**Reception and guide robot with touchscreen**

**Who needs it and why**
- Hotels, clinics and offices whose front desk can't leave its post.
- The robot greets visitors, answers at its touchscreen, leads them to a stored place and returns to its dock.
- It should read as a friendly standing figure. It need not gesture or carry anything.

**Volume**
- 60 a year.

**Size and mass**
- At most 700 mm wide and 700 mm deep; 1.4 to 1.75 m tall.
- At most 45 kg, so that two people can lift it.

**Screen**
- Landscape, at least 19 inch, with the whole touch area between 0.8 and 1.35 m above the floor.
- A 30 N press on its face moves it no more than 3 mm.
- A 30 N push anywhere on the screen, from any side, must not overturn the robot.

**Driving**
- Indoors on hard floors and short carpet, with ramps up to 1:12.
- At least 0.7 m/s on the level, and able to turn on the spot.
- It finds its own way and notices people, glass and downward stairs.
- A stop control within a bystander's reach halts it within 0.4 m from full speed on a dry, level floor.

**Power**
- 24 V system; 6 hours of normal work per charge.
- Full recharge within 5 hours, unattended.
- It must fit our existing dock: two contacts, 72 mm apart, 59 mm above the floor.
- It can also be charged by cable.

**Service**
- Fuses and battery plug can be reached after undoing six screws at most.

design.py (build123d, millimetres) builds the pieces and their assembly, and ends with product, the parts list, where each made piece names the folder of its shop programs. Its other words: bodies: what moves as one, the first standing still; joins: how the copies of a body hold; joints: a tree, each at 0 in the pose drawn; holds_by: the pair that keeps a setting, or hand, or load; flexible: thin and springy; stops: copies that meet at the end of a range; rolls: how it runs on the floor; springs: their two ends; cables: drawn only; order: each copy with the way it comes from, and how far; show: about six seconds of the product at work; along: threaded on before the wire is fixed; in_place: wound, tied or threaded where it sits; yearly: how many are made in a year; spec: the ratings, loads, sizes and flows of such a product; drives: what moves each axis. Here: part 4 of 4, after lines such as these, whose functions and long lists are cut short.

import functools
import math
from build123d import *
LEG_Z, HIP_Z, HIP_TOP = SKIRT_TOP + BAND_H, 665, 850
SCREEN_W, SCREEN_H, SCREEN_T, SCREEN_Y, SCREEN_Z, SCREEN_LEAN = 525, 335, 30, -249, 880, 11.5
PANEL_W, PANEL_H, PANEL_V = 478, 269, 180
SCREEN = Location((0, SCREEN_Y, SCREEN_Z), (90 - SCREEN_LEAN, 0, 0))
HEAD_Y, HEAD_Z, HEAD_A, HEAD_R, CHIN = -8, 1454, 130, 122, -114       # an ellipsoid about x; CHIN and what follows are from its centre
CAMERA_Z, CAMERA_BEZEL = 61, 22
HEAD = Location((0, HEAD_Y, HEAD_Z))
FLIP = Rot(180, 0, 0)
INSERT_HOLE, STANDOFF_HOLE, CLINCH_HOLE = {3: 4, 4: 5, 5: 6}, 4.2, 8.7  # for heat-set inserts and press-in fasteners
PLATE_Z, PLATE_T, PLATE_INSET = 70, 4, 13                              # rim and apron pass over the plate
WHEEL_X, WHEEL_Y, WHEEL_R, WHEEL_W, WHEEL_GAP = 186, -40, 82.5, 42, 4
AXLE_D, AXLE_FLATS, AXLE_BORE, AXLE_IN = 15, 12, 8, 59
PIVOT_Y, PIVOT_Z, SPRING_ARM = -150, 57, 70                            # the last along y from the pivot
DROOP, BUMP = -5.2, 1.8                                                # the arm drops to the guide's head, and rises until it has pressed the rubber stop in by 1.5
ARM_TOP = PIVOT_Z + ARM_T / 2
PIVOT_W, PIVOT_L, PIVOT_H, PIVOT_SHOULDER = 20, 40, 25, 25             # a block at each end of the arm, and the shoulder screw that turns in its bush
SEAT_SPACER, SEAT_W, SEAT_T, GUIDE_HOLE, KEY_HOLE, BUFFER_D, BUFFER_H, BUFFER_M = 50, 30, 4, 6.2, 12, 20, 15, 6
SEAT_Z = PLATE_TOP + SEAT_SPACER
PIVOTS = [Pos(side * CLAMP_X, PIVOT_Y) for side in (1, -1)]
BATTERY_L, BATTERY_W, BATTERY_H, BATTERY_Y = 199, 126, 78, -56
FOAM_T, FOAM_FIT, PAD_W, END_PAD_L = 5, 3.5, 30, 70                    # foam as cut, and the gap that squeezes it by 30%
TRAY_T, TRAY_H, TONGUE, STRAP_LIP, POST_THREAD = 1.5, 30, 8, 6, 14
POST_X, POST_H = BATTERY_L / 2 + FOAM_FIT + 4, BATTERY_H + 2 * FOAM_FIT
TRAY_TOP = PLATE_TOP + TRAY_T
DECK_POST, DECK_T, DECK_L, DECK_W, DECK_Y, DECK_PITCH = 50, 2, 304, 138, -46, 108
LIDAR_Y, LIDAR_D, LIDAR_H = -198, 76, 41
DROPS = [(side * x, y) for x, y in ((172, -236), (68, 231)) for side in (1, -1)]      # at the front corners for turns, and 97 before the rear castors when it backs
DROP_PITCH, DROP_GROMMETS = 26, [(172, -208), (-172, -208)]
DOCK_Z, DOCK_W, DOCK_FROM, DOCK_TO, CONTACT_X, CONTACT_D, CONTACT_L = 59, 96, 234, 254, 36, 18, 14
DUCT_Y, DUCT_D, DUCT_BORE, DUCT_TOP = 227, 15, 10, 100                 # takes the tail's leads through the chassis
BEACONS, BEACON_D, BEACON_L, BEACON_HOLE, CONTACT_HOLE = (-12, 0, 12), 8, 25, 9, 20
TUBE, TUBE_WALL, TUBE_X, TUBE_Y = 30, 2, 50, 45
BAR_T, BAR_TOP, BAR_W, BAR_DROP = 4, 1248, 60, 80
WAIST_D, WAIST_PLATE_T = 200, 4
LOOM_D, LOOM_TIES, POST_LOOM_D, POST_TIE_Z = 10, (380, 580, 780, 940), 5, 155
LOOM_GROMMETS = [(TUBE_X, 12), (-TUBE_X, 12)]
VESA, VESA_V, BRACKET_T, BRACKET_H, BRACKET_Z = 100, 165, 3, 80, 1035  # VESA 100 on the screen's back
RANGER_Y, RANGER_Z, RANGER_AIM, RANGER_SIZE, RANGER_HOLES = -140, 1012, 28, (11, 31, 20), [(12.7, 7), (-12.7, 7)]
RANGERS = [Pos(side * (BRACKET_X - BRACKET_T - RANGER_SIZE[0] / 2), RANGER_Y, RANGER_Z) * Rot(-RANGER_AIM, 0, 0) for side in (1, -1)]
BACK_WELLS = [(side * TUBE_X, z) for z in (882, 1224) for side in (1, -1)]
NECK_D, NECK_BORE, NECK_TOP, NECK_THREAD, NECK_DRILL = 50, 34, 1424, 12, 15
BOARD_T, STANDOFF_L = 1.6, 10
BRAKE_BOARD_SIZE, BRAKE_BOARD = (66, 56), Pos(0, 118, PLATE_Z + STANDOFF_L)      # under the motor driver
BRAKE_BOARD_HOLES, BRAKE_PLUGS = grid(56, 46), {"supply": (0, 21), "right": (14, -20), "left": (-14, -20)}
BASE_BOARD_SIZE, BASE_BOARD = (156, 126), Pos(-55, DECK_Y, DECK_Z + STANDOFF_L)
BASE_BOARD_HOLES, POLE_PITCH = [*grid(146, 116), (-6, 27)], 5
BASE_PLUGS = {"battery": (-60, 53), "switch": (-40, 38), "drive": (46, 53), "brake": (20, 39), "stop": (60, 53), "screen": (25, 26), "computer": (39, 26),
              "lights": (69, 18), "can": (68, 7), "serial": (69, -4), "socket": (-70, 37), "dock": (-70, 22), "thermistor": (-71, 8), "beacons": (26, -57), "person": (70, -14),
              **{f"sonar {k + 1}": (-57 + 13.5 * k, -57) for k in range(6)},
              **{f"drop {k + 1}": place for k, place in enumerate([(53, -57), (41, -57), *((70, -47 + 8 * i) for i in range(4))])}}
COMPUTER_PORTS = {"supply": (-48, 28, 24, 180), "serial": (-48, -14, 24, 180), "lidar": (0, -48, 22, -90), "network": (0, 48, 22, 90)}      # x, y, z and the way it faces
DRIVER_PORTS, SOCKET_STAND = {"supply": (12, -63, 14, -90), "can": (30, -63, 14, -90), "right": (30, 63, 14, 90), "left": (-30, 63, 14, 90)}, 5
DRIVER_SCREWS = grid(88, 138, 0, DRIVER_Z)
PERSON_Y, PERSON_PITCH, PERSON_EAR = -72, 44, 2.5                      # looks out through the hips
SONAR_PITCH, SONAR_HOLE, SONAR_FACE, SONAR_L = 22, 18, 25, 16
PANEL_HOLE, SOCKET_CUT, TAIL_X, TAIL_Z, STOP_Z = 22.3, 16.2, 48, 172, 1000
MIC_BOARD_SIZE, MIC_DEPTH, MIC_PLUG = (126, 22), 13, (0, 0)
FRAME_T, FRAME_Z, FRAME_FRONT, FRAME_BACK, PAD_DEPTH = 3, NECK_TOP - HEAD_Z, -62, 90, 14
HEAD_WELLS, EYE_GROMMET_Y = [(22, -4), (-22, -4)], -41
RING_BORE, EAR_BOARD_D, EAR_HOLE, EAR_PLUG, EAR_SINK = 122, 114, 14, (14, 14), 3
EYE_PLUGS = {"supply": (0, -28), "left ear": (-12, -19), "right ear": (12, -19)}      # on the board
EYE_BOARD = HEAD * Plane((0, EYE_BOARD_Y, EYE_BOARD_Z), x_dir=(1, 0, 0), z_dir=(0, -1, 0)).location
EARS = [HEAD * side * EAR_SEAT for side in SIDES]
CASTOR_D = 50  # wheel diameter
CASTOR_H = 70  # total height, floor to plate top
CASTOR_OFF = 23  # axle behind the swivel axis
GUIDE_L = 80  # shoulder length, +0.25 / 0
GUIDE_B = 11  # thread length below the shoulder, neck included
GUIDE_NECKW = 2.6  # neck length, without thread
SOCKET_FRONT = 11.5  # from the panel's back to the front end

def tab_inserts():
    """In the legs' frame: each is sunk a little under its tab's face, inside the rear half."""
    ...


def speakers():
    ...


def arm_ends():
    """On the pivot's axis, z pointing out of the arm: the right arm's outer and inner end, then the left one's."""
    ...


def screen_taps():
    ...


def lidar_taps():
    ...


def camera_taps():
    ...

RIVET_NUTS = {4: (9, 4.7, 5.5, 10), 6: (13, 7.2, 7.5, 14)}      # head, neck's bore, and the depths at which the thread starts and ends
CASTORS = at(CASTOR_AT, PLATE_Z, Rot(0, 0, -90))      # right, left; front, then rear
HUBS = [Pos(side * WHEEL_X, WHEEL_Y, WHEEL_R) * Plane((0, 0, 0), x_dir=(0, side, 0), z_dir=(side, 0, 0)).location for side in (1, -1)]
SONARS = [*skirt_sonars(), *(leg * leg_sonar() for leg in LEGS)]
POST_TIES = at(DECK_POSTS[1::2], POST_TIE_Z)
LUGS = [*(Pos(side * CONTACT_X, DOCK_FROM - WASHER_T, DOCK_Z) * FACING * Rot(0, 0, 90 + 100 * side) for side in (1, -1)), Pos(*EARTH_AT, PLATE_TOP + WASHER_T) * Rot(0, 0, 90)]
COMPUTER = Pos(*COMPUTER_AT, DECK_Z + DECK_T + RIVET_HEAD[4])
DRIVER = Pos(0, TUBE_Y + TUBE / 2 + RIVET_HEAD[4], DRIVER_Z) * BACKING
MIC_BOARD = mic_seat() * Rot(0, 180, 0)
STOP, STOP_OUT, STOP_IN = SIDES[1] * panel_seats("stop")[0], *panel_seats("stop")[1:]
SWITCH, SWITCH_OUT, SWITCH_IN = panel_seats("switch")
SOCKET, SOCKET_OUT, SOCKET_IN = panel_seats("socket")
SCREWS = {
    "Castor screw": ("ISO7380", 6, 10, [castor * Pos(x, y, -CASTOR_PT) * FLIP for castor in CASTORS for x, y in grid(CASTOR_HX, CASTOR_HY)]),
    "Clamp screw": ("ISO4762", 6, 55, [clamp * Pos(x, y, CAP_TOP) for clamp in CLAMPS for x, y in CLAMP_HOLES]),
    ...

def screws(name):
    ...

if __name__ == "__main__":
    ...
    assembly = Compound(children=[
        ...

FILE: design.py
        *screws("Bracket bolt"),  # Bracket bolt
        *screws("Arm screw"),  # Arm screw
        *screws("Well screw"),  # Well screw
        *screws("Collar screw"),  # Collar screw
        *screws("Eye screw"),  # Eye screw
        *screws("Camera screw"),  # Camera screw
        *screws("Ear screw"),  # Ear screw
        *screws("Face screw"),  # Face screw
    ])


# ======== The product

def each(name, *numbers):
    """Copies of a piece: each("Pin", 3) is Pin-3, each("Pin", 1, 4) is Pin-1 to Pin-4, and a set of screws is whole without a number."""
    first, last = (numbers * 2)[:2] if numbers else (1, len(SCREWS[name][3]))
    return [f"{name}-{k}" for k in range(first, last + 1)]


def made(material, finish, *names):
    return {name: {"folder": name.lower().replace(" ", "_"), "material": material, "finish": finish} for name in names}


def unit(name, parts):
    """The parts of a bought unit: material, finish, grams and further words."""
    return {part: {"bought": name, "material": row[0], "finish": row[1], "grams": row[2], **(row[3] if len(row) > 3 else {})} for part, row in parts.items()}


def threads(*rows):
    """Rows of (male, diameter, pitch, z from, z to, place)."""
    return {"threads": [{"male": male, "d": d, "pitch": pitch, "from": point(place, 0, 0, z0), "to": point(place, 0, 0, z1)} for male, d, pitch, z0, z1, place in rows]}


def point(place, x=0, y=0, z=0):
    return [round(v, 3) for v in (place * Pos(x, y, z)).position]


def outward(place):
    return [round(v, 6) for v in Plane(place).z_dir]


def put(names, way=None, travel=60):
    names = [names] if isinstance(names, str) else names
    return {"put": names, "from": way, "travel": travel} if way else {"put": names}


def drive_in(name, *numbers):
    """A step for screws that go in side by side."""
    names = each(name, *numbers)
    return put(names, outward(SCREWS[name][3][numbers[0] - 1 if numbers else 0]), SCREWS[name][2] + 8)


def group(name, *steps):
    return {"group": name, "steps": list(steps)}


UP, DOWN, FRONT, REAR, RIGHT, LEFT = [0, 0, 1], [0, 0, -1], [0, -1, 0], [0, 1, 0], [1, 0, 0], [-1, 0, 0]
ORIGIN, SIDE_NAMES = Location(), ("right", "left")      # right is +x, as a guest sees it
WHITE, SILVER, BLACK, GLOW = "white paint", "silver paint", "black paint", "#19d3f0 plastic"
STEEL, ALUMINIUM = "mild steel S235", "aluminium 6061-T6"


def hub_fixed(k):
    return [f"Hub motor {part}-{k}" for part in ("axle", "stator", "encoder")] + each("Hub bearing inner ring", 2 * k - 1, 2 * k)


def hub_turning(k):
    return [f"Tyre-{k}", *(f"Hub motor {part}-{k}" for part in ("shell", "cover", "magnets"))] + each("Hub bearing outer ring", 2 * k - 1, 2 * k)


def castor_parts(k):
    return [f"Castor {part}-{k}" for part in ("plate", "fork", "wheel")]


def sonar_steps(*numbers):
    return [put([f"Sonar-{k}", *each("Sonar transducer", 2 * k - 1, 2 * k)], outward(SONARS[k - 1]), 30) for k in numbers]


def wheel_arm_parts(k):
    return [f"Wheel arm-{k}", f"Axle block-{k}", f"Axle cap-{k}", *each("Pivot screw", 2 * k - 1, 2 * k), *each("Clamp screw", 4 * k - 3, 4 * k), *hub_fixed(k)]


def drive_wheel_steps(k):
    ends = {n: outward(arm_ends()[n - 1]) for n in (2 * k - 1, 2 * k)}
    return [*(group(f"pivot block {n}", put(f"Pivot block-{n}"), put(f"Pivot bush-{n}", [-v for v in way], 12)) for n, way in ends.items()),
            group(f"wheel arm {k}", put(f"Wheel arm-{k}"), *(put(name, way, 40) for n, way in ends.items() for name in (f"@pivot block {n}", f"Pivot screw-{n}"))),
            put(f"@wheel arm {k}", DOWN), drive_in("Pivot block screw", 4 * k - 3, 4 * k),
            put(f"Axle block-{k}", UP), put(hub_fixed(k) + hub_turning(k), UP, 180), put(f"Axle cap-{k}", UP), drive_in("Clamp screw", 4 * k - 3, 4 * k),
            put(f"Wheel spring-{k}", UP), put(each("Seat spacer", 2 * k - 1, 2 * k), UP),
            group(f"spring seat {k}", put(f"Spring seat-{k}"), put(f"Bump stop-{k}", DOWN, 10)), put(f"@spring seat {k}", UP),
            put(each("Deck post", 2 * k - 1, 2 * k), UP), drive_in("Seat screw", 2 * k - 1, 2 * k), put(f"Spring guide-{k}", DOWN, 100), put(f"Lock nut M6-{k}", UP, 15)]


def hand_steps(k):
    side, inward, out = SIDE_NAMES[k - 1].title(), (LEFT, RIGHT)[k - 1], (RIGHT, LEFT)[k - 1]
    return [group(f"forearm {k}", put(f"{side} forearm-1"), put(each("Insert M4", 2 * k + 3, 2 * k + 4), inward, 10)),
            group(f"bracket {k}", put(f"{side} screen bracket-1"), put(f"@forearm {k}", out), drive_in("Hand screw", 2 * k - 1, 2 * k),
                  put(f"Range finder-{k}", inward), drive_in("Range finder screw", 2 * k - 1, 2 * k))]


def ear_group(k):
    way = outward(EARS[k - 1])
    return group(f"ear {k}", put(f"Ear pad-{k}"), put(each("Insert M4", 2 * k + 7, 2 * k + 8), REAR, 10),
                 *(put(f"{name}-{k}", way) for name in ("Ear board", "Ear light ring", "Ear")), drive_in("Ear screw", 4 * k - 3, 4 * k))


def lead(d, finish, *points):
    """A cable on the frame through these points."""
    spots = [Vector(*p) for p in points]
    ways = [((p - spots[max(k - 1, 0)]).normalized() if k else Vector()) + ((spots[k + 1] - p).normalized() if k < len(spots) - 1 else Vector()) for k, p in enumerate(spots)]
    return {"d": d, "finish": finish, "through": [["frame", [round(v, 2) for v in p], [round(v, 3) for v in way.normalized()]] for p, way in zip(spots, ways)]}


def motor_lead(name, side):
    """From the driver in a loose bow to the axle, where its last three points move with the wheel's arm."""
    cable = lead(6, DARK, *port(DRIVER, DRIVER_PORTS[name], 20, -side * 3), (side * 75, 74, 140), (side * 110, 40, 112), (side * 109, -14, 92),
                 *((side * (WHEEL_X - x), WHEEL_Y, WHEEL_R) for x in (AXLE_IN, AXLE_IN - 15, 0)))
    for row in cable["through"][-3:]:
        row[0] = f"{name} wheel arm"
    return cable


def plug(name, rise=24, pole=0):
    """The last two points of a lead that comes down on a socket of the base board, or on its plus (1) or minus (-1) pole."""
    place = BASE_BOARD * Pos(pole * POLE_PITCH / 2, 0)
    return point(place, *BASE_PLUGS[name], rise), point(place, *BASE_PLUGS[name], BOARD_T + 0.2)


def tail(place, start, length, x=0, y=0):
    """The first two points of a lead that leaves a part along its -z."""
    return point(place, x, y, -start), point(place, x, y, -start - length)


def brake_plug(name):
    """The last two points of a lead that comes down on a socket of the brake board."""
    return [point(BRAKE_BOARD, *BRAKE_PLUGS[name], z) for z in (26, BOARD_T + 0.2)]


def port(place, socket, length=12, aside=0):
    """The first two points of a lead that is plugged into a bought unit."""
    *spot, turn = socket
    return [point(place * Pos(*spot) * Rot(0, 0, turn), SOCKET_STAND + out, aside) for out in (0, length)]


def from_screen(u, v):
    return point(SCREEN, u, VESA_V + v, 6 - SCREEN_T), (u, -140, BRACKET_Z + v), (u, -95, BRACKET_Z + v)


def up_column(side, seat, ties=4):
    """The points of a lead in one of the seats of a tube's loom, up through the waist's grommet if it takes all four ties."""
    dx, dy = ((-2, 1.3), (2.5, 1.3), (0.5, -2.9), (3, -1.5))[seat]
    x, y = side * TUBE_X + dx, TUBE_Y - TUBE / 2 - LOOM_D / 2 + dy
    tied = [[(x, y, z - 15), (x, y, z + 15)] for z in LOOM_TIES[:ties]]
    if ties > 3:
        tied.insert(3, [(x, LOOM_GROMMETS[0][1] + dy, HIP_TOP + dz) for dz in (-14, 10)])
    return [p for pair in tied for p in pair]


def front_drop_lead(k):
    """From a drop sensor up through its grommet, and through the tie on a deck post, which keeps it off the spring."""
    (x, y), (u, v), tie, side = DROPS[k], DROP_GROMMETS[k], POST_TIES[k], (1, -1)[k]
    return ((x, y + 6.5, 62), (u, v - 9, 57), (u, v - 4, 66), (u, v + 3, 76.5), (u, v + 14, 78), (side * 150, -156, 78), (side * 143, -126, 90), (side * 143, -114, 122),
            *(point(tie, 0, -4.65 - POST_LOOM_D / 2, z) for z in (-10, 6)), point(tie, 0, -22, 22))


def up_duct(x, y):
    """The points of a lead in the dock block's duct, and on toward the column."""
    return *((x, DUCT_Y + y, z) for z in (PLATE_Z - 3, DUCT_TOP - 6, DUCT_TOP + 2)), (x, DUCT_Y + y - 20, 116), (x, 170, 135)


def rear_drop_lead(k):
    (x, y), side = DROPS[k], (1, -1)[k % 2]
    return (x, y - 6.5, 62), (x - side * 10, y - 16, 60), (side * 22, y - 16, 56), (side * 6, DUCT_Y - 7, 58), *up_duct(side * 1.6, -2.9), (side * 8, 45, 160), (side * 8, 32, 204)


RED, GREY, DARK = "red plastic", "grey plastic", "black rubber"
HUB_NAME = "hub servo motor 6.5 inch, 24 V 100 W, 3 N m, with Hall sensors and 1024 line encoder"
CASTOR_NAME = "swivel castor, top plate 60 x 60, 50 x 20 rubber, 40 kg"
SPLICE_NAMES = ["Front splice-1", *each("Corner splice", 1, 2), *each("Side splice", 1, 2), "Tail splice-1"]
BATTERY_END = TRAY_TOP + FOAM_FIT + BATTERY_H - 22

product = {
    "name": "Reception and guide robot with chest touchscreen",
    "yearly": 60,
    "pieces": {
        **made("ABS", WHITE, "Base rim", "Apron", "Skirt", "Skirt floor", "Leg front", "Leg back", "Head front", "Head back"),
        **made("ABS", SILVER, "Hip shell", "Waist cover", "Torso front", "Torso back"),
        **made("PA12", WHITE, "Upper arm", "Ear", "Ear pad"),
        **made("PA12", SILVER, "Right forearm", "Left forearm", "Neck collar", "Camera bezel"),
        **made("PA12", "black plastic", "Microphone block", "Speaker baffle", "Dock block", "Leg tab", "Hip tab", "Torso tab", "Wheel guard"),
        **made("PA12", "white plastic", "Front splice", "Corner splice", "Side splice", "Tail splice", "Crown tab", "Head screw wells"),
        **made("PA12", "light grey plastic", "Waist screw wells", "Shoulder screw wells"),
        **made("PA12", "#6b6e72 paint", "Band"), **made("PA12", "#0b1630 paint", "Eye mask"), **made("acrylic", "#30507f clear", "Visor"),
        **made("acrylic", GLOW, "Ear light ring", "Eye ring"), **made("acrylic", "#9cc8ff plastic", "Pupil"),
        **made("ABS", "light grey plastic", "Waist spigot"), **made("foam", "black foam", "Battery pad", "Battery end pad", "Microphone gasket"),
        **made(STEEL, BLACK, "Chassis plate", "Chassis rib", "Column foot", "Column tube", "Waist plate", "Column top"),
        **made(STEEL, "zinc steel", "Spring seat", "Battery tray", "Battery strap", "Deck"),
        **made(STEEL, WHITE, "Left screen bracket", "Right screen bracket"),
        **made(ALUMINIUM, "aluminium", "Wheel arm", "Axle block", "Axle cap", "Pivot block", "Neck tube"),
        **made("aluminium 5052-H32", "aluminium", "Shoulder bar", "Head frame"), **made("brass C360", "nickel", "Charging contact"), **made("spring steel", "blackened steel", "Wheel spring"),
        **made("FR4", "green plastic", "Base board", "Brake board", "Microphone board", "Eye board", "Ear board"),
        **unit(HUB_NAME, {"Hub motor axle": ("steel", "steel", 85), "Hub motor stator": ("electrical steel and copper", "copper", 720), "Hub motor encoder": ("FR4", "green plastic", 15),
                          "Hub bearing inner ring": ("bearing steel", "steel", 12), "Hub bearing outer ring": ("bearing steel", "steel", 18), "Hub motor magnets": ("neodymium on steel", "nickel", 210),
                          "Hub motor shell": ("aluminium", "aluminium", 330), "Hub motor cover": ("aluminium", "aluminium", 160), "Tyre": ("rubber", DARK, 460)}),
        **unit(CASTOR_NAME, {"Castor plate": ("zinc steel", "zinc steel", 86), "Castor fork": ("zinc steel", "zinc steel", 93), "Castor wheel": ("rubber", "grey", 33)}),
        **unit("flanged composite bush 8 x 10 x 9.5, flange 15", {"Pivot bush": ("mild steel strip with sintered bronze and PTFE lining", "tin-plated steel", 2.75)}),
        **{name: row for name, length, grams in (("Spring guide", GUIDE_L, 39), ("Pivot screw", PIVOT_SHOULDER, 17)) for row in unit(f"shoulder screw 8 x {length}, M6, ISO 7379, 12.9", {
            name: ("alloy steel 12.9", "blackened steel", grams, threads((True, 6, 1, -GUIDE_NECKW, -GUIDE_B, ORIGIN)))}).values()},
        **unit("rubber bump stop 20 x 15, 70 Shore A, with an M6 stud", {"Bump stop": ("rubber", DARK, 10, threads((True, BUFFER_M, 1, 0, 6, ORIGIN)))}),
        **unit("lidar 360 degrees, 12 m, 5 V 2.5 W", {"Lidar": ("plastic", "#14161c plastic", 190, threads(*((False, 3, 0.5, 0, 6, tap) for tap in lidar_taps())))}),
        **unit("infrared drop sensor 5 V", {"Drop sensor": ("ABS", "black plastic", 5)}),
        **unit("time-of-flight range finder 4 m, 5 V, with a switching output", {"Range finder": ("PC", "black plastic", 9)}),
        **unit("microwave person sensor 24 GHz, 5 m, 5 V", {"Person sensor": ("ABS", "black plastic", 12)}),
        **unit("infrared docking receiver 38 kHz 5 V in an 8 mm holder", {"Docking receiver": ("PC", "black plastic", 2)}),
        **unit("crimp ring terminal M4, red, 0.5-1.5 mm2", {"Ring terminal": ("copper, tinned", "tin", 0.56), "Ring terminal sleeve": ("pvc", RED, 0.08)}),
        **unit("lithium polymer battery pack 24 V 15 Ah with protection board and thermistor", {"Battery": ("lithium polymer cells", "#2a62b8 plastic", 2500)}),
        **{name: row for name, length in (("Battery post", POST_H), ("Deck post", DECK_POST)) for row in unit(f"hexagon standoff M5 x {length:g}, female-female, 8 across flats, steel", {
            name: ("steel", "zinc steel", round(0.43 * length - 4), threads((False, 5, 0.8, 0, POST_THREAD, ORIGIN), (False, 5, 0.8, length, length - POST_THREAD, ORIGIN)))}).values()},
        **{f"Rivet nut M{d}": row for d, pitch, grams in ((4, 0.7, 1.38), (6, 1, 4.28)) for row in unit(f"blind rivet nut M{d}, flat head, sheet 0.5-3, steel", {
            d: ("zinc steel", "zinc steel", grams, threads((False, d, pitch, -RIVET_NUTS[d][2], -RIVET_NUTS[d][3], ORIGIN)))}).values()},
        **unit("rubber grommet for a 20 mm hole, 20 x 15, 3 mm panel", {"Head grommet": ("rubber", DARK, 2.17, {"flexible": True})}),
        **unit("nylon snap bushing with a 17 mm bore for a 20 mm hole in 4 mm plate", {"Grommet": ("pa66", "black plastic", 1.3)}),
        **unit("cable tie 4.8 x 200, nylon, 220 N", {"Column cable tie": ("pa66", "natural white nylon", 1.45, {"flexible": True})}),
        **unit("cable tie 3.6 x 140, nylon, 180 N", {"Post cable tie": ("pa66", "natural white nylon", 0.71, {"flexible": True})}),
        **unit("aluminium round spacer M4 x 20, plain, outside 8", {"Contact sleeve": ("aluminium", "aluminium", 1.93)}),      # the contact is clamped through metal
        **unit("fanless navigation computer 12 V 10 W", {"Navigation computer": ("aluminium", "black anodised aluminium", 320)}),
        **unit("two-channel hub servo driver 24 V, 2 x 15 A, CAN, with enable and quick-stop inputs", {"Motor driver": ("aluminium", "black anodised aluminium", 400)}),
        **unit("aluminium spacer, plain, M5 x 40", {"Rim spacer": ("aluminium", "aluminium", 6)}),
        **unit("aluminium spacer, plain, M5 x 50", {"Seat spacer": ("aluminium", "aluminium", 7.6)}),
        **unit("nylon spacer, plain, M3 x 5", {"Eye board spacer": ("PA6", "white plastic", 0.1)}),
        **unit("latching main switch 22 mm, 24 V 20 A", {"Main switch": ("stainless steel", "stainless steel", 30, threads((True, 22, 1, 0, -20, ORIGIN))),
                                                        "Main switch nut": ("brass", "nickel", 3, threads((False, 22, 1, 0, 3, ORIGIN)))}),
        **unit("GX aviation connector, 16 mm panel socket, 3 pins, 125 V, 7 A", {
            "Charge socket shell": ("zinc alloy, nickel plated", "nickel", 9.6, threads((True, 16, 1, 0, SOCKET_FRONT, ORIGIN))), "Charge socket insert": ("phenolic", "black plastic", 1.2),
            "Charge socket pins": ("brass, silver plated", "brass", 1.37), "Charge socket nut": ("brass, nickel plated", "nickel", 1.4, threads((False, 16, 1, 2, 4, ORIGIN)))}),
        **unit("twin ultrasonic range sensor 40 kHz 5 V", {"Sonar": ("ABS", "black plastic", 10), "Sonar transducer": ("aluminium", "aluminium", 2)}),
        **unit("full-range loudspeaker 52 x 52 x 32, 4 ohm, 5 W", {
            "Loudspeaker frame": ("zinc steel", "zinc steel", 67), "Loudspeaker magnet": ("hard ferrite", "black ferrite", 37),
            "Loudspeaker cone": ("paper", "black paper", 1.4, {"flexible": True}), "Loudspeaker terminals": ("tinned brass on fibre board", "tin", 0.4)}),
        **unit("touchscreen computer 21.5 inch, 1920 x 1080, 12 V 24 W, with amplifier and four microphone inputs, VESA 100", {
            "Screen case": ("ABS and steel", "#e4ecee plastic", 3400, threads(*((False, 4, 0.7, 0, 9, tap) for tap in screen_taps()))),
            "Screen panel": ("glass", "#12308c paint", 1100), "Screen camera": ("glass", "black plastic", 0.12)}),
        **unit("emergency stop button 22 mm, 40 mm head, twist release, 2 NC", {
            "Stop button body": ("pa6", "black plastic", 14, threads((True, 22, 1.5, -13, -0.5, ORIGIN))), "Stop button head": ("pa6", RED, 14),
            "Stop button nut": ("pa6", GREY, 4, threads((False, 22, 1.5, -8, -2, ORIGIN))), "Stop button contacts": ("pa6", GREY, 28)}),
        **unit("USB camera module 2 megapixels 5 V", {"Camera": ("plastic", "#0c0e16 plastic", 18, threads(*((False, 3, 0.5, 0, 6, tap) for tap in camera_taps())))}),
        **{name: {"bought": f"{kind} {'' if kind == 'TAPPING' else 'M'}{d}x{length}"} for name, (kind, d, length, places) in SCREWS.items()},
        **{f"Lock nut M{d}": {"bought": f"ISO10511 M{d}"} for d in (4, 6, 8)},
        **{f"Insert M{d}": {"bought": f"INSERT M{d}x6"} for d in INSERT_HOLE},
        "Board standoff": {"bought": "STANDOFF M3x10"}, "Washer M4": {"bought": "ISO7089 M4"}, "Clinch nut": {"bought": "CLINCH M6"},
    },
    "bodies": {
        "frame": ["Chassis plate-1"],
        **{f"{side} wheel": hub_turning(k) for k, side in enumerate(SIDE_NAMES, 1)},
        **{f"{side} wheel arm": wheel_arm_parts(k) for k, side in enumerate(SIDE_NAMES, 1)},
        **{f"castor {part} {k}": [f"Castor {part}-{k}"] for part in ("fork", "wheel") for k in range(1, 5)},
        "stop button": ["Stop button head-1"],
    },
    "joins": [
        *[[f"Column tube-{k}", f"{name}-1", "weld"] for k in (1, 2) for name in ("Column foot", "Waist plate", "Column top")],      # MIG fillets
        *[[name, "Chassis plate-1", "weld"] for name in each("Chassis rib", 1, 2)],      # staggered stitches, with the plate clamped flat
        *[[f"Pivot bush-{k}", f"Pivot block-{k}", "press"] for k in range(1, 5)],
        *[[name, "Deck-1", "press"] for name in each("Board standoff", 1, 5)], *[[name, "Chassis plate-1", "press"] for name in each("Clinch nut", 1, 16) + each("Board standoff", 6, 9)],
        # Rivet nuts are set by folding their necks behind the sheet
        *[[f"Rivet nut M4-{k}", sheet, "crimp"] for k, sheet in enumerate(["Deck-1"] * 4 + [f"Column tube-{1 + (x < 0)}" for x, z in DRIVER_SCREWS + BACK_WELLS] + ["Head frame-1"] * 2, 1)],
        *[[f"Rivet nut M6-{k}", f"Column tube-{(k + 1) // 2}", "crimp"] for k in range(1, 5)],
        *[[name, f"Column tube-{1 + k % 2}", "tie"] for k, name in enumerate(each("Column cable tie", 1, 8))], *[[f"Post cable tie-{k}", f"Deck post-{2 * k}", "tie"] for k in (1, 2)],
        *[[f"Grommet-{k}", sheet, "snap"] for k, sheet in enumerate(["Chassis plate-1"] * 2 + ["Waist plate-1"] * 2 + ["Shoulder bar-1"], 1)], *[[name, "Head frame-1", "snap"] for name in each("Head grommet", 1, 3)],
        ["Charge socket insert-1", "Charge socket shell-1", "crimp"], ["Charge socket pins-1", "Charge socket insert-1", "press"],      # as sold
        # The brass inserts are knurled and melted in
        *[[f"Insert M3-{k}", tab, "press"] for k, tab in enumerate(each("Leg tab", 1, 2) + each("Hip tab", 1, 2), 1)],
        *[[name, "Skirt floor-1", "press"] for name in each("Insert M5", 1, 6)], *[[f"Insert M5-{k + 7}", f"Upper arm-{k // 3 + 1}", "press"] for k in range(6)],
        *[[f"Insert M4-{2 * k + n}", name, "press"] for k, name in enumerate(("Microphone block-1", "Speaker baffle-1", "Right forearm-1", "Left forearm-1", "Ear pad-1", "Ear pad-2")) for n in (1, 2)],
        *[[name, shell, "glue"] for name in SPLICE_NAMES for shell in ("Base rim-1", "Apron-1")],
        ["Apron-1", "Base rim-1", "glue"], ["Skirt-1", "Skirt floor-1", "glue"], ["Band-1", "Skirt-1", "glue"],
        ["Hip shell-1", "Leg front-1", "glue"], ["Hip shell-2", "Leg back-1", "glue"],
        *[[f"{name}-{k}", shell, "glue"] for name, shell in (("Leg tab", "Leg front-1"), ("Hip tab", "Hip shell-1"), ("Waist spigot", "Waist cover-1")) for k in (1, 2)],
        # Sensors are set in silicone, which peels off when one is changed
        *[[f"Sonar-{k}", shell, "glue"] for k, shell in enumerate(["Skirt-1"] * 4 + ["Leg front-1", "Leg back-1"], 1)],
        *[[name, "Dock block-1", "glue"] for name in each("Docking receiver", 1, 3)],
        *[[name, "Battery tray-1", "glue"] for name in each("Battery pad", 1, 4)], ["Battery pad-5", "Battery strap-1", "glue"],
        *[[name, "Battery-1", "glue"] for name in each("Battery end pad", 1, 2)],
        ["Microphone block-1", "Torso front-1", "glue"], ["Microphone gasket-1", "Microphone block-1", "glue"], ["Speaker baffle-1", "Torso front-1", "glue"],
        ["Waist screw wells-1", "Torso back-1", "glue"], ["Shoulder screw wells-1", "Torso back-1", "glue"], ["Head screw wells-1", "Head back-1", "glue"],
        *[[name, "Torso front-1", "glue"] for name in each("Torso tab", 1, 2)], ["Crown tab-1", "Head front-1", "glue"],
        *[[f"{name}-{k}", "Eye mask-1", "glue"] for name in ("Eye ring", "Pupil") for k in (1, 2)],
        ["Visor-1", "Head front-1", "glue"], ["Camera bezel-1", "Head front-1", "glue"], ["Ear pad-1", "Head front-1", "glue"], ["Ear pad-2", "Head front-1", "glue"],
    ],
    "joints": [
        *[{"name": f"{side} wheel", "type": "hinge", "on": f"{side} wheel arm", "moves": f"{side} wheel", "at": point(hub), "axis": RIGHT} for side, hub in zip(SIDE_NAMES, HUBS)],
        *[{"name": f"{side} wheel arm", "type": "hinge", "on": "frame", "moves": f"{side} wheel arm", "at": point(pivot, 0, 0, PIVOT_Z), "axis": RIGHT, "range": [DROOP, BUMP]}
          for side, pivot in zip(SIDE_NAMES, PIVOTS)],
        *[{"name": f"castor swivel {k}", "type": "hinge", "on": "frame", "moves": f"castor fork {k}", "at": point(castor), "axis": UP} for k, castor in enumerate(CASTORS, 1)],
        *[{"name": f"castor wheel {k}", "type": "hinge", "on": f"castor fork {k}", "moves": f"castor wheel {k}", "at": point(castor, -CASTOR_OFF, 0, CASTOR_D / 2 - CASTOR_H), "axis": RIGHT}
          for k, castor in enumerate(CASTORS, 1)],
        {"name": "stop button", "type": "slide", "on": "frame", "moves": "stop button", "at": point(STOP), "axis": outward(STOP * FLIP), "range": [0, 5], "holds_by": ["Stop button body-1", "Stop button head-1"]},
    ],
    "stops": [{"joint": f"{side} wheel arm", "at": angle, "between": [f"{name}-{k}" for name in names]}
              for k, side in enumerate(SIDE_NAMES, 1) for angle, *names in ((DROOP, "Wheel arm", "Spring guide"), (BUMP, "Axle cap", "Bump stop"))],
    "springs": [{"copy": f"Wheel spring-{k}", "from": ["frame", point(pivot, 0, SPRING_ARM, SEAT_Z)], "to": [f"{side} wheel arm", point(pivot, 0, SPRING_ARM, ARM_TOP)]}
                for k, (side, pivot) in enumerate(zip(SIDE_NAMES, PIVOTS), 1)],
    "drives": [{"joint": f"{side} wheel", "by": [f"Hub motor stator-{k}", f"Hub motor magnets-{k}"], "rated": 3, "peak": 8, "speed": 576, "brake": False} for k, side in enumerate(SIDE_NAMES, 1)],
    "rolls": {"along": FRONT, "wheels": [["right wheel", "Tyre-1"], ["left wheel", "Tyre-2"], *([f"castor wheel {k}", f"Castor wheel-{k}"] for k in range(1, 5))]},
    # Rails: 24 V from the battery (15 Ah) through the base board's 20 A fuse and then the main switch; from there 24 V through a 15 A fuse and two relays to the motor driver,
    # 12 V 4 A to screen (switched), navigation computer and lights, 5 V 1 A to sonars, range finders, drop and person sensors and docking receivers, 3.3 V 0.2 A to the microcontroller.
    # Dock and socket charge at 4 A, each through a diode, between fuse and switch: 4 hours with the screen off. The board reads both inputs, the current and the pack's thermistor.
    # The charger's plug ties the socket's third pin to minus, which holds the drive relay off.
    # Each hub motor with its encoder: one channel of the motor driver, one cable through the axle. Driver: CAN, enable and quick stop from the base board. No holding brakes, no fans.
    # It brakes at 1.5 m/s2 and with 3 N m a wheel at most, at which no castor lifts: in 270 from 0.83 m/s, and in 25 from 0.2 m/s, to which the controller holds it in reverse and in tight turns.
    # Stop button: one contact, behind a 0.1 A fuse, feeds the driver's quick-stop input, the precharge switch and the relays' coils. When it opens, the driver brakes to rest in 0.6 s and holds.
    # Its power and its enable stay until the relays drop: after 0.9 s by the microcontroller, which reads the other contact, and after 1.7 s by themselves. Either relay alone cuts the power.
    # Brake board: 24 V 40 mA from the driver's rail, and a lead to each motor's three terminals on the driver. Without power its relays short the phases: on a 1:12 ramp the robot creeps at 0.1 m/s.
    # Lidar: USB of the navigation computer. Camera, microphones, loudspeakers: the screen computer. The left tube carries the supplies, the right one the signals.
    "cables": [
        *[lead(3.5, finish, (x, BATTERY_Y + BATTERY_W / 2, BATTERY_END), (x - 8, 28, BATTERY_END + 6), (x - 26, 44, 180), (x - 36, 28, 222), *plug("battery", pole=pole)) for x, finish, pole in ((-74, RED, 1), (-82, DARK, -1))],
        lead(2, GREY, (-90, BATTERY_Y + BATTERY_W / 2, BATTERY_END), (-98, 26, BATTERY_END + 6), (-130, 38, 180), (-138, 10, 222), (-130, -26, 226), *plug("thermistor")),
        *[lead(3.5, RED, *tail(SWITCH, 34, 14, x), (x - 60, 130, 150), (x - 84, 90, 230), (x - 88, 28, 250), *plug("switch")) for x in (4, -4)],
        lead(6, RED, *port(DRIVER, DRIVER_PORTS["supply"], 18), (8, 45, 366), (-8, 14, 330), (-9, 8, 250), *plug("drive")),
        lead(3, GREY, *port(DRIVER, DRIVER_PORTS["can"]), (22, 45, 354), (26, 10, 320), (18, -32, 244), *plug("can")),
        lead(3, RED, *brake_plug("supply")[::-1], (-3, 118, 126), (-14, 70, 134), (-19, 44, 165), (-19, 34, 210), (-30, 10, 234), *plug("brake")),
        *[lead(5, DARK, *port(DRIVER, DRIVER_PORTS[name], 20, side * 4), (side * 24, 88, 138), *brake_plug(name)) for name, side in zip(SIDE_NAMES, (1, -1))],
        *[motor_lead(name, side) for name, side in zip(SIDE_NAMES, (1, -1))],
        lead(3.5, DARK, (0, LIDAR_Y + LIDAR_D / 2, 77.5), (4, -146, 77.5), (30, -134, 80), (96, -128, 90), (118, -112, 112), (118, -122, 150), (104, -126, 194), *port(COMPUTER, COMPUTER_PORTS["lidar"])[::-1]),
        *[lead(3, GREY, *tail(SONARS[k], SONAR_L, 14, SONAR_PITCH / 2), *way, *plug(f"sonar {k + 1}")) for k, way in enumerate([
            [(-60, -160, 200), (-104, -120, 226)], [(150, -150, 175), (20, -140, 218), (-85, -118, 230)], [(-170, -142, 190), (-100, -116, 234)],
            [(0, 150, 150), (100, 60, 200), (90, 0, 249), (-50, -88, 239)], [(0, -60, 440), (-50, -92, 260)], [(0, 50, 450), (-5, 0, 380), (-38, -88, 260)]])],
        *[lead(2.5, GREY, *front_drop_lead(k), *way, *plug(f"drop {k + 1}")) for k, way in enumerate([[(112, -134, 222), (6, -118, 226)], [(-112, -134, 216), (-22, -114, 232)]])],
        *[lead(2.5, GREY, *rear_drop_lead(k), (x, -10, 246), (12, -70, 236), *plug(f"drop {k + 1}")) for k, x in ((2, 8), (3, 0))],
        *[lead(2.5, GREY, point(ranger, 0, 0, RANGER_SIZE[2] / 2), point(ranger, -side * 6, 0, 24), (side * 22, -128, BRACKET_Z + 2), (side * 11, -112, BRACKET_Z), (side * 11, -90, BRACKET_Z), (26, -30, 1006),
               *up_column(1, seat)[::-1], (44, 4, 300), (18, -56, 244), *plug(f"drop {seat + 3}")) for ranger, side, seat in zip(RANGERS, (1, -1), (2, 3))],

        *[lead(2.5, finish, point(lug, 16, 0, 1.7), point(lug, 26, 0, 3), *up_duct(side * 3.2, 0), (-120, 66, 170), (-136, 18, 219), (-128, -14, 228), *plug("dock"))
          for lug, side, finish in zip(LUGS, (1, -1), (RED, DARK))],
        *[lead(2, GREY, (x, DOCK_FROM, DOCK_Z), (x * 0.7, DUCT_Y + 2, DOCK_Z + 1), *up_duct(x / 7, abs(x) / 5), (x / 4, 45, 160), (x / 4, 32, 204), (-10, -30, 244), (-26, -92, 232), *plug("beacons")) for x in BEACONS],
        lead(4, DARK, *tail(SOCKET, 12 - SOCKET_IN, 14), (-20, 140, 155), (-110, 74, 185), (-126, 24, 230), (-125, 0, 228), *plug("socket")),
        lead(4, DARK, *port(COMPUTER, COMPUTER_PORTS["supply"], 8), (0, -20, 226), *plug("computer")),
        lead(3, GREY, *port(COMPUTER, COMPUTER_PORTS["serial"], 7), (10, -58, 218), *plug("serial")),
        lead(5, DARK, *from_screen(-7, -5), (-20, -30, 1010), *up_column(-1, 0)[::-1], (-40, 4, 290), (-30, -16, 244), *plug("screen")),
        lead(5, "blue plastic", *from_screen(7, -5), (20, -30, 1010), *up_column(1, 0)[::-1], (56, 18, 244), *port(COMPUTER, COMPUTER_PORTS["network"])[::-1]),
        lead(2.5, GREY, (0, PERSON_Y, HIP_TOP - WAIST_PLATE_T - 28), (2, PERSON_Y + 8, 800), (40, 0, 812), *up_column(1, 1, 3)[::-1], (36, 0, 300), (14, -48, 244), *plug("person")),
        lead(4, GREY, *tail(STOP, 47, 14), (-16, 12, STOP_Z), (-40, 17, STOP_Z - 14), *up_column(-1, 1)[::-1], (-30, 12, 300), (2, 8, 244), *plug("stop")),
        lead(3, DARK, *plug("lights")[::-1], (0, -14, 270), *up_column(-1, 2), (-20, 0, 1150), (3, HEAD_Y, BAR_TOP - 20), (3, HEAD_Y, NECK_TOP - 20), (3, HEAD_Y, NECK_TOP + 12), (2, HEAD_Y - 20, NECK_TOP + 26),
             (0, HEAD_Y + EYE_GROMMET_Y + 2, NECK_TOP + 8), (0, HEAD_Y + EYE_GROMMET_Y - 2, NECK_TOP - 10), point(EYE_BOARD, *EYE_PLUGS["supply"], -10), point(EYE_BOARD, *EYE_PLUGS["supply"])),
        lead(3.5, DARK, *from_screen(0, 7), (-4, -40, 1100), (-3, HEAD_Y, BAR_TOP - 40), (-3, HEAD_Y, NECK_TOP), (-3, HEAD_Y - 10, NECK_TOP + 55), point(HEAD, 0, FRAME_FRONT + 14, CAMERA_Z), point(HEAD, 0, FRAME_FRONT - 5, CAMERA_Z)),
        lead(3.5, DARK, *from_screen(8, 4), (14, -62, 1100), (6, -52, 1200), point(MIC_BOARD, *MIC_PLUG, 16), point(MIC_BOARD, *MIC_PLUG, BOARD_T + 0.2)),
        *[lead(1.6, finish, *from_screen(side * 4 + x / 3, -10), (side * 10 + x / 3, -45, 985), (side * 4 + x / 3, -24, 900), point(speaker, x - side * 6, -29, -30), point(speaker, x, -22, -19.3))
          for side, speaker in zip((1, -1), speakers()) for x, finish in ((3, RED), (-3, DARK))],
        lead(2.5, "green plastic", *plug("battery", 16, -1)[::-1], (-120, 26, 210), (-112, 52, 170), (-126, 62, 110), point(LUGS[2], 30, 0, 12), point(LUGS[2], 25, 0, 2.5), point(LUGS[2], 16, 0, 1.7)),      # ties the frame to the battery's minus
        *[lead(3, DARK, point(EYE_BOARD, *EYE_PLUGS[f"{name} ear"]), point(EYE_BOARD, *EYE_PLUGS[f"{name} ear"], -9), point(HEAD, side * 5, EYE_GROMMET_Y - 3, FRAME_Z - 7), point(HEAD, side * 4, EYE_GROMMET_Y + 1, FRAME_Z + 12),
               point(ear, 0, 0, -40), point(ear, 0, 0, -10), point(ear, 0, 0, 8), point(ear, 6, 6, 15), point(ear, *EAR_PLUG, 9), point(ear, *EAR_PLUG, BOARD_T + 0.2)) for name, side, ear in zip(SIDE_NAMES, (1, -1), EARS)],
    ],
    # Service: four seam screws free the legs, and a hand then reaches the fuses and the battery's plug through the band.
    # With its six screws undone the skirt slides 350 up the column, over boards, motors and battery.
    # The back opens the torso and the back of the head the head; the face comes off forward with its ears once its four screws are out.
    # Leads to covers are drawn without their service loops of 200
    "order": [
        put("Chassis plate-1"), put(each("Chassis rib", 1, 2), DOWN), put(each("Clinch nut", 1, 16), UP, 10), put(each("Board standoff", 6, 9), DOWN, 15), put(each("Grommet", 1, 2), UP, 15),
        *[put(castor_parts(k), DOWN) for k in range(1, 5)], *({"put": each("Castor screw")[k::2], "path": [[0, 0, -14], [side * 10, 0, 0], [0, 0, -CASTOR_H]]} for k, side in enumerate((1, -1))),
        *drive_wheel_steps(1), *drive_wheel_steps(2),
        put(each("Wheel guard", 1, 2), UP, 120), drive_in("Guard screw"), put("Brake board-1", UP), drive_in("Board screw", 6, 9),
        put("Washer M4-3", UP), put(["Ring terminal-3", "Ring terminal sleeve-3"], UP), drive_in("Earth screw"), put("Lock nut M4-3", DOWN, 10),
        put("Lidar-1", UP), drive_in("Lidar screw"), put(each("Drop sensor", 1, 4), DOWN), drive_in("Drop sensor screw"),
        group("dock", put("Dock block-1"), put(each("Docking receiver", 1, 3), REAR), put(each("Contact sleeve", 1, 2), REAR)), put("@dock", DOWN), drive_in("Dock block screw"),
        put("Battery tray-1", UP), put(each("Battery post", 1, 2), UP), drive_in("Post screw", 7, 8), put(each("Battery pad", 1, 4), UP),
        group("battery", put("Battery-1"), put("Battery end pad-1", RIGHT, 10), put("Battery end pad-2", LEFT, 10)), put("@battery", UP, 100),
        group("strap", put("Battery strap-1"), put("Battery pad-5", DOWN, 10)), put("@strap", UP), drive_in("Post screw", 1, 2),
        group("column", put("Column foot-1"), put(each("Column tube", 1, 2), UP), put("Waist plate-1", UP, 420), put("Column top-1", UP),
              put(each("Rivet nut M4", 5, 12), REAR, 15), put(each("Rivet nut M6", 1, 2), RIGHT, 20), put(each("Rivet nut M6", 3, 4), LEFT, 20), put(each("Grommet", 3, 4), UP, 15),
              put("Person sensor-1", FRONT, 40), drive_in("Person sensor screw")),
        put("@column", UP, 120), *({"put": each("Foot bolt", k, k + 1), "path": [[0, 0, 120], [side * 250, 0, 0]]} for k, side in ((1, 1), (3, -1))),
        put(each("Lock nut M8", 1, 4), DOWN, 25), put("Motor driver-1", REAR), drive_in("Driver screw"),
        group("deck", put("Deck-1"), put(each("Board standoff", 1, 5), DOWN, 15), put(each("Rivet nut M4", 1, 4), UP, 15),
              put("Base board-1", UP), drive_in("Board screw", 1, 5), put("Navigation computer-1", UP), drive_in("Computer screw")),
        {"put": ["@deck"], "path": [[0, 0, 10], [0, -200, 0]]}, drive_in("Post screw", 3, 6),
        {"put": each("Column cable tie", 1, 8) + each("Post cable tie", 1, 2), "in_place": "tied"},
        put(each("Rim spacer", 1, 6), UP), group("rim", put("Base rim-1"), put(SPLICE_NAMES, DOWN), put("Apron-1", DOWN)), put("@rim", UP, 1250),
        put(each("Charging contact", 1, 2), REAR), drive_in("Contact screw"), put(each("Washer M4", 1, 2), FRONT, 12), *[put([f"Ring terminal-{k}", f"Ring terminal sleeve-{k}"], FRONT, 11) for k in (1, 2)],
        put(each("Lock nut M4", 1, 2), FRONT, 10),
        group("skirt", put("Skirt-1"), put("Main switch-1", outward(SWITCH), 45), put("Main switch nut-1", outward(SWITCH * FLIP), 36),
              put([f"Charge socket {part}-1" for part in ("shell", "insert", "pins")], outward(SOCKET * FLIP), 20), put("Charge socket nut-1", outward(SOCKET), 15), *sonar_steps(1, 2, 3, 4),
              put("Skirt floor-1", DOWN), put(each("Insert M5", 1, 6), DOWN, 10), put("Band-1", UP)),
        put("@skirt", UP, 1200), drive_in("Skirt screw"),
        group("waist", put("Waist cover-1"), put(each("Waist spigot", 1, 2), DOWN, 10)), put("@waist", UP, 420), drive_in("Waist screw"),
        group("shoulders", put("Shoulder bar-1"), put("Grommet-5", UP, 15), put("Neck tube-1", UP), drive_in("Neck screw", 1, 4)), put("@shoulders", UP, 100), drive_in("Bar screw"),
        group("microphones", put("Microphone block-1"), put(each("Insert M4", 1, 2), DOWN, 10), put("Microphone gasket-1", outward(MIC_BOARD), 12), put("Microphone board-1", outward(MIC_BOARD), 12), drive_in("Mic board screw")),
        group("loudspeakers", put("Speaker baffle-1"), put(each("Insert M4", 3, 4), DOWN, 10),
              *[put([f"Loudspeaker {part}-{k}" for part in ("frame", "magnet", "cone", "terminals")], REAR) for k in (1, 2)], drive_in("Speaker screw")),
        group("chest", put("Torso front-1"), put("@microphones", REAR, 120), put("@loudspeakers", REAR, 120), put(each("Torso tab", 1, 2), REAR, 30)),
        put("@chest", FRONT, 200), drive_in("Baffle screw"), drive_in("Mic block screw"),
        group("front legs", put("Leg front-1"), put("Hip shell-1", REAR, 150), put(each("Leg tab", 1, 2) + each("Hip tab", 1, 2), REAR, 40),
              *[put(f"Insert M3-{k}", outward(insert), 10) for k, insert in enumerate(tab_inserts(), 1)], *sonar_steps(5)), put("@front legs", FRONT, 200),
        group("rear legs", put("Leg back-1"), put("Hip shell-2", FRONT, 150), *sonar_steps(6)), put("@rear legs", REAR, 200), *[drive_in("Seam screw", k) for k in range(1, 5)],
        *hand_steps(1), *hand_steps(2),
        group("screen", put(["Screen case-1", "Screen panel-1", "Screen camera-1"]), *[put(f"@bracket {k}", outward(SCREEN * FLIP)) for k in (1, 2)], drive_in("Screen screw")),
        put("@screen", FRONT, 300), drive_in("Bracket bolt", 1, 2), drive_in("Bracket bolt", 3, 4),
        *[step for k, way in ((1, LEFT), (2, RIGHT)) for step in (group(f"arm {k}", put(f"Upper arm-{k}"), put(each("Insert M5", 3 * k + 4, 3 * k + 6), way, 10)), put(f"@arm {k}", UP, 320), drive_in("Arm screw", 3 * k - 2, 3 * k))],
        group("back", put("Torso back-1"), put(["Waist screw wells-1", "Shoulder screw wells-1"], FRONT), put(["Stop button body-1", "Stop button head-1"], outward(STOP)),
              put("Stop button nut-1", outward(STOP * FLIP), 20), put("Stop button contacts-1", outward(STOP * FLIP), 20)),
        put("@back", REAR, 150), drive_in("Well screw", 1, 4),
        put("Neck collar-1", UP, 150), drive_in("Collar screw"),
        group("eyes", put("Eye mask-1"), put(each("Eye ring", 1, 2) + each("Pupil", 1, 2), FRONT, 20)),
        group("head frame", put("Head frame-1"), put(each("Rivet nut M4", 13, 14), REAR, 15), put(each("Head grommet", 1, 2), UP, 10), put("Head grommet-3", REAR, 10),
              put("Camera-1", FRONT), drive_in("Camera screw"), put(each("Eye board spacer", 1, 3), FRONT, 10), put("Eye board-1", FRONT), put("@eyes", FRONT), drive_in("Eye screw")),
        put("@head frame", UP), drive_in("Neck screw", 5, 8),
        ear_group(1), ear_group(2),
        group("face", put("Head front-1"), put("Visor-1", REAR, 120), put("Camera bezel-1", FRONT, 30), put("Crown tab-1", DOWN, 20), *[put(f"@ear {k}", outward(ear)) for k, ear in enumerate(EARS, 1)]),
        put("@face", FRONT, 150), drive_in("Face screw"),
        group("back of the head", put("Head back-1"), put("Head screw wells-1", FRONT)), put("@back of the head", REAR, 200), drive_in("Well screw", 5, 6),
    ],
    "show": [{"light": True, "seconds": 0.5}, {"move": {"roll": 600}, "seconds": 1.5}, {"move": {"roll": 500, **{f"castor swivel {k}": 180 for k in range(1, 5)}}, "seconds": 0.8},
             {"move": {"roll": 0}, "seconds": 2.7}, {"move": {"stop button": 5}, "seconds": 0.5}],
    "spec": {"size": [600, 558, 1580], "grams": 38000, "volts": 24, "watts": 48, "run_hours": 6,
             "loads": [{"on": "Screen case-1", "newtons": 30, "way": outward(SCREEN * FLIP), "at": point(SCREEN, 0, PANEL_V)}]},
}
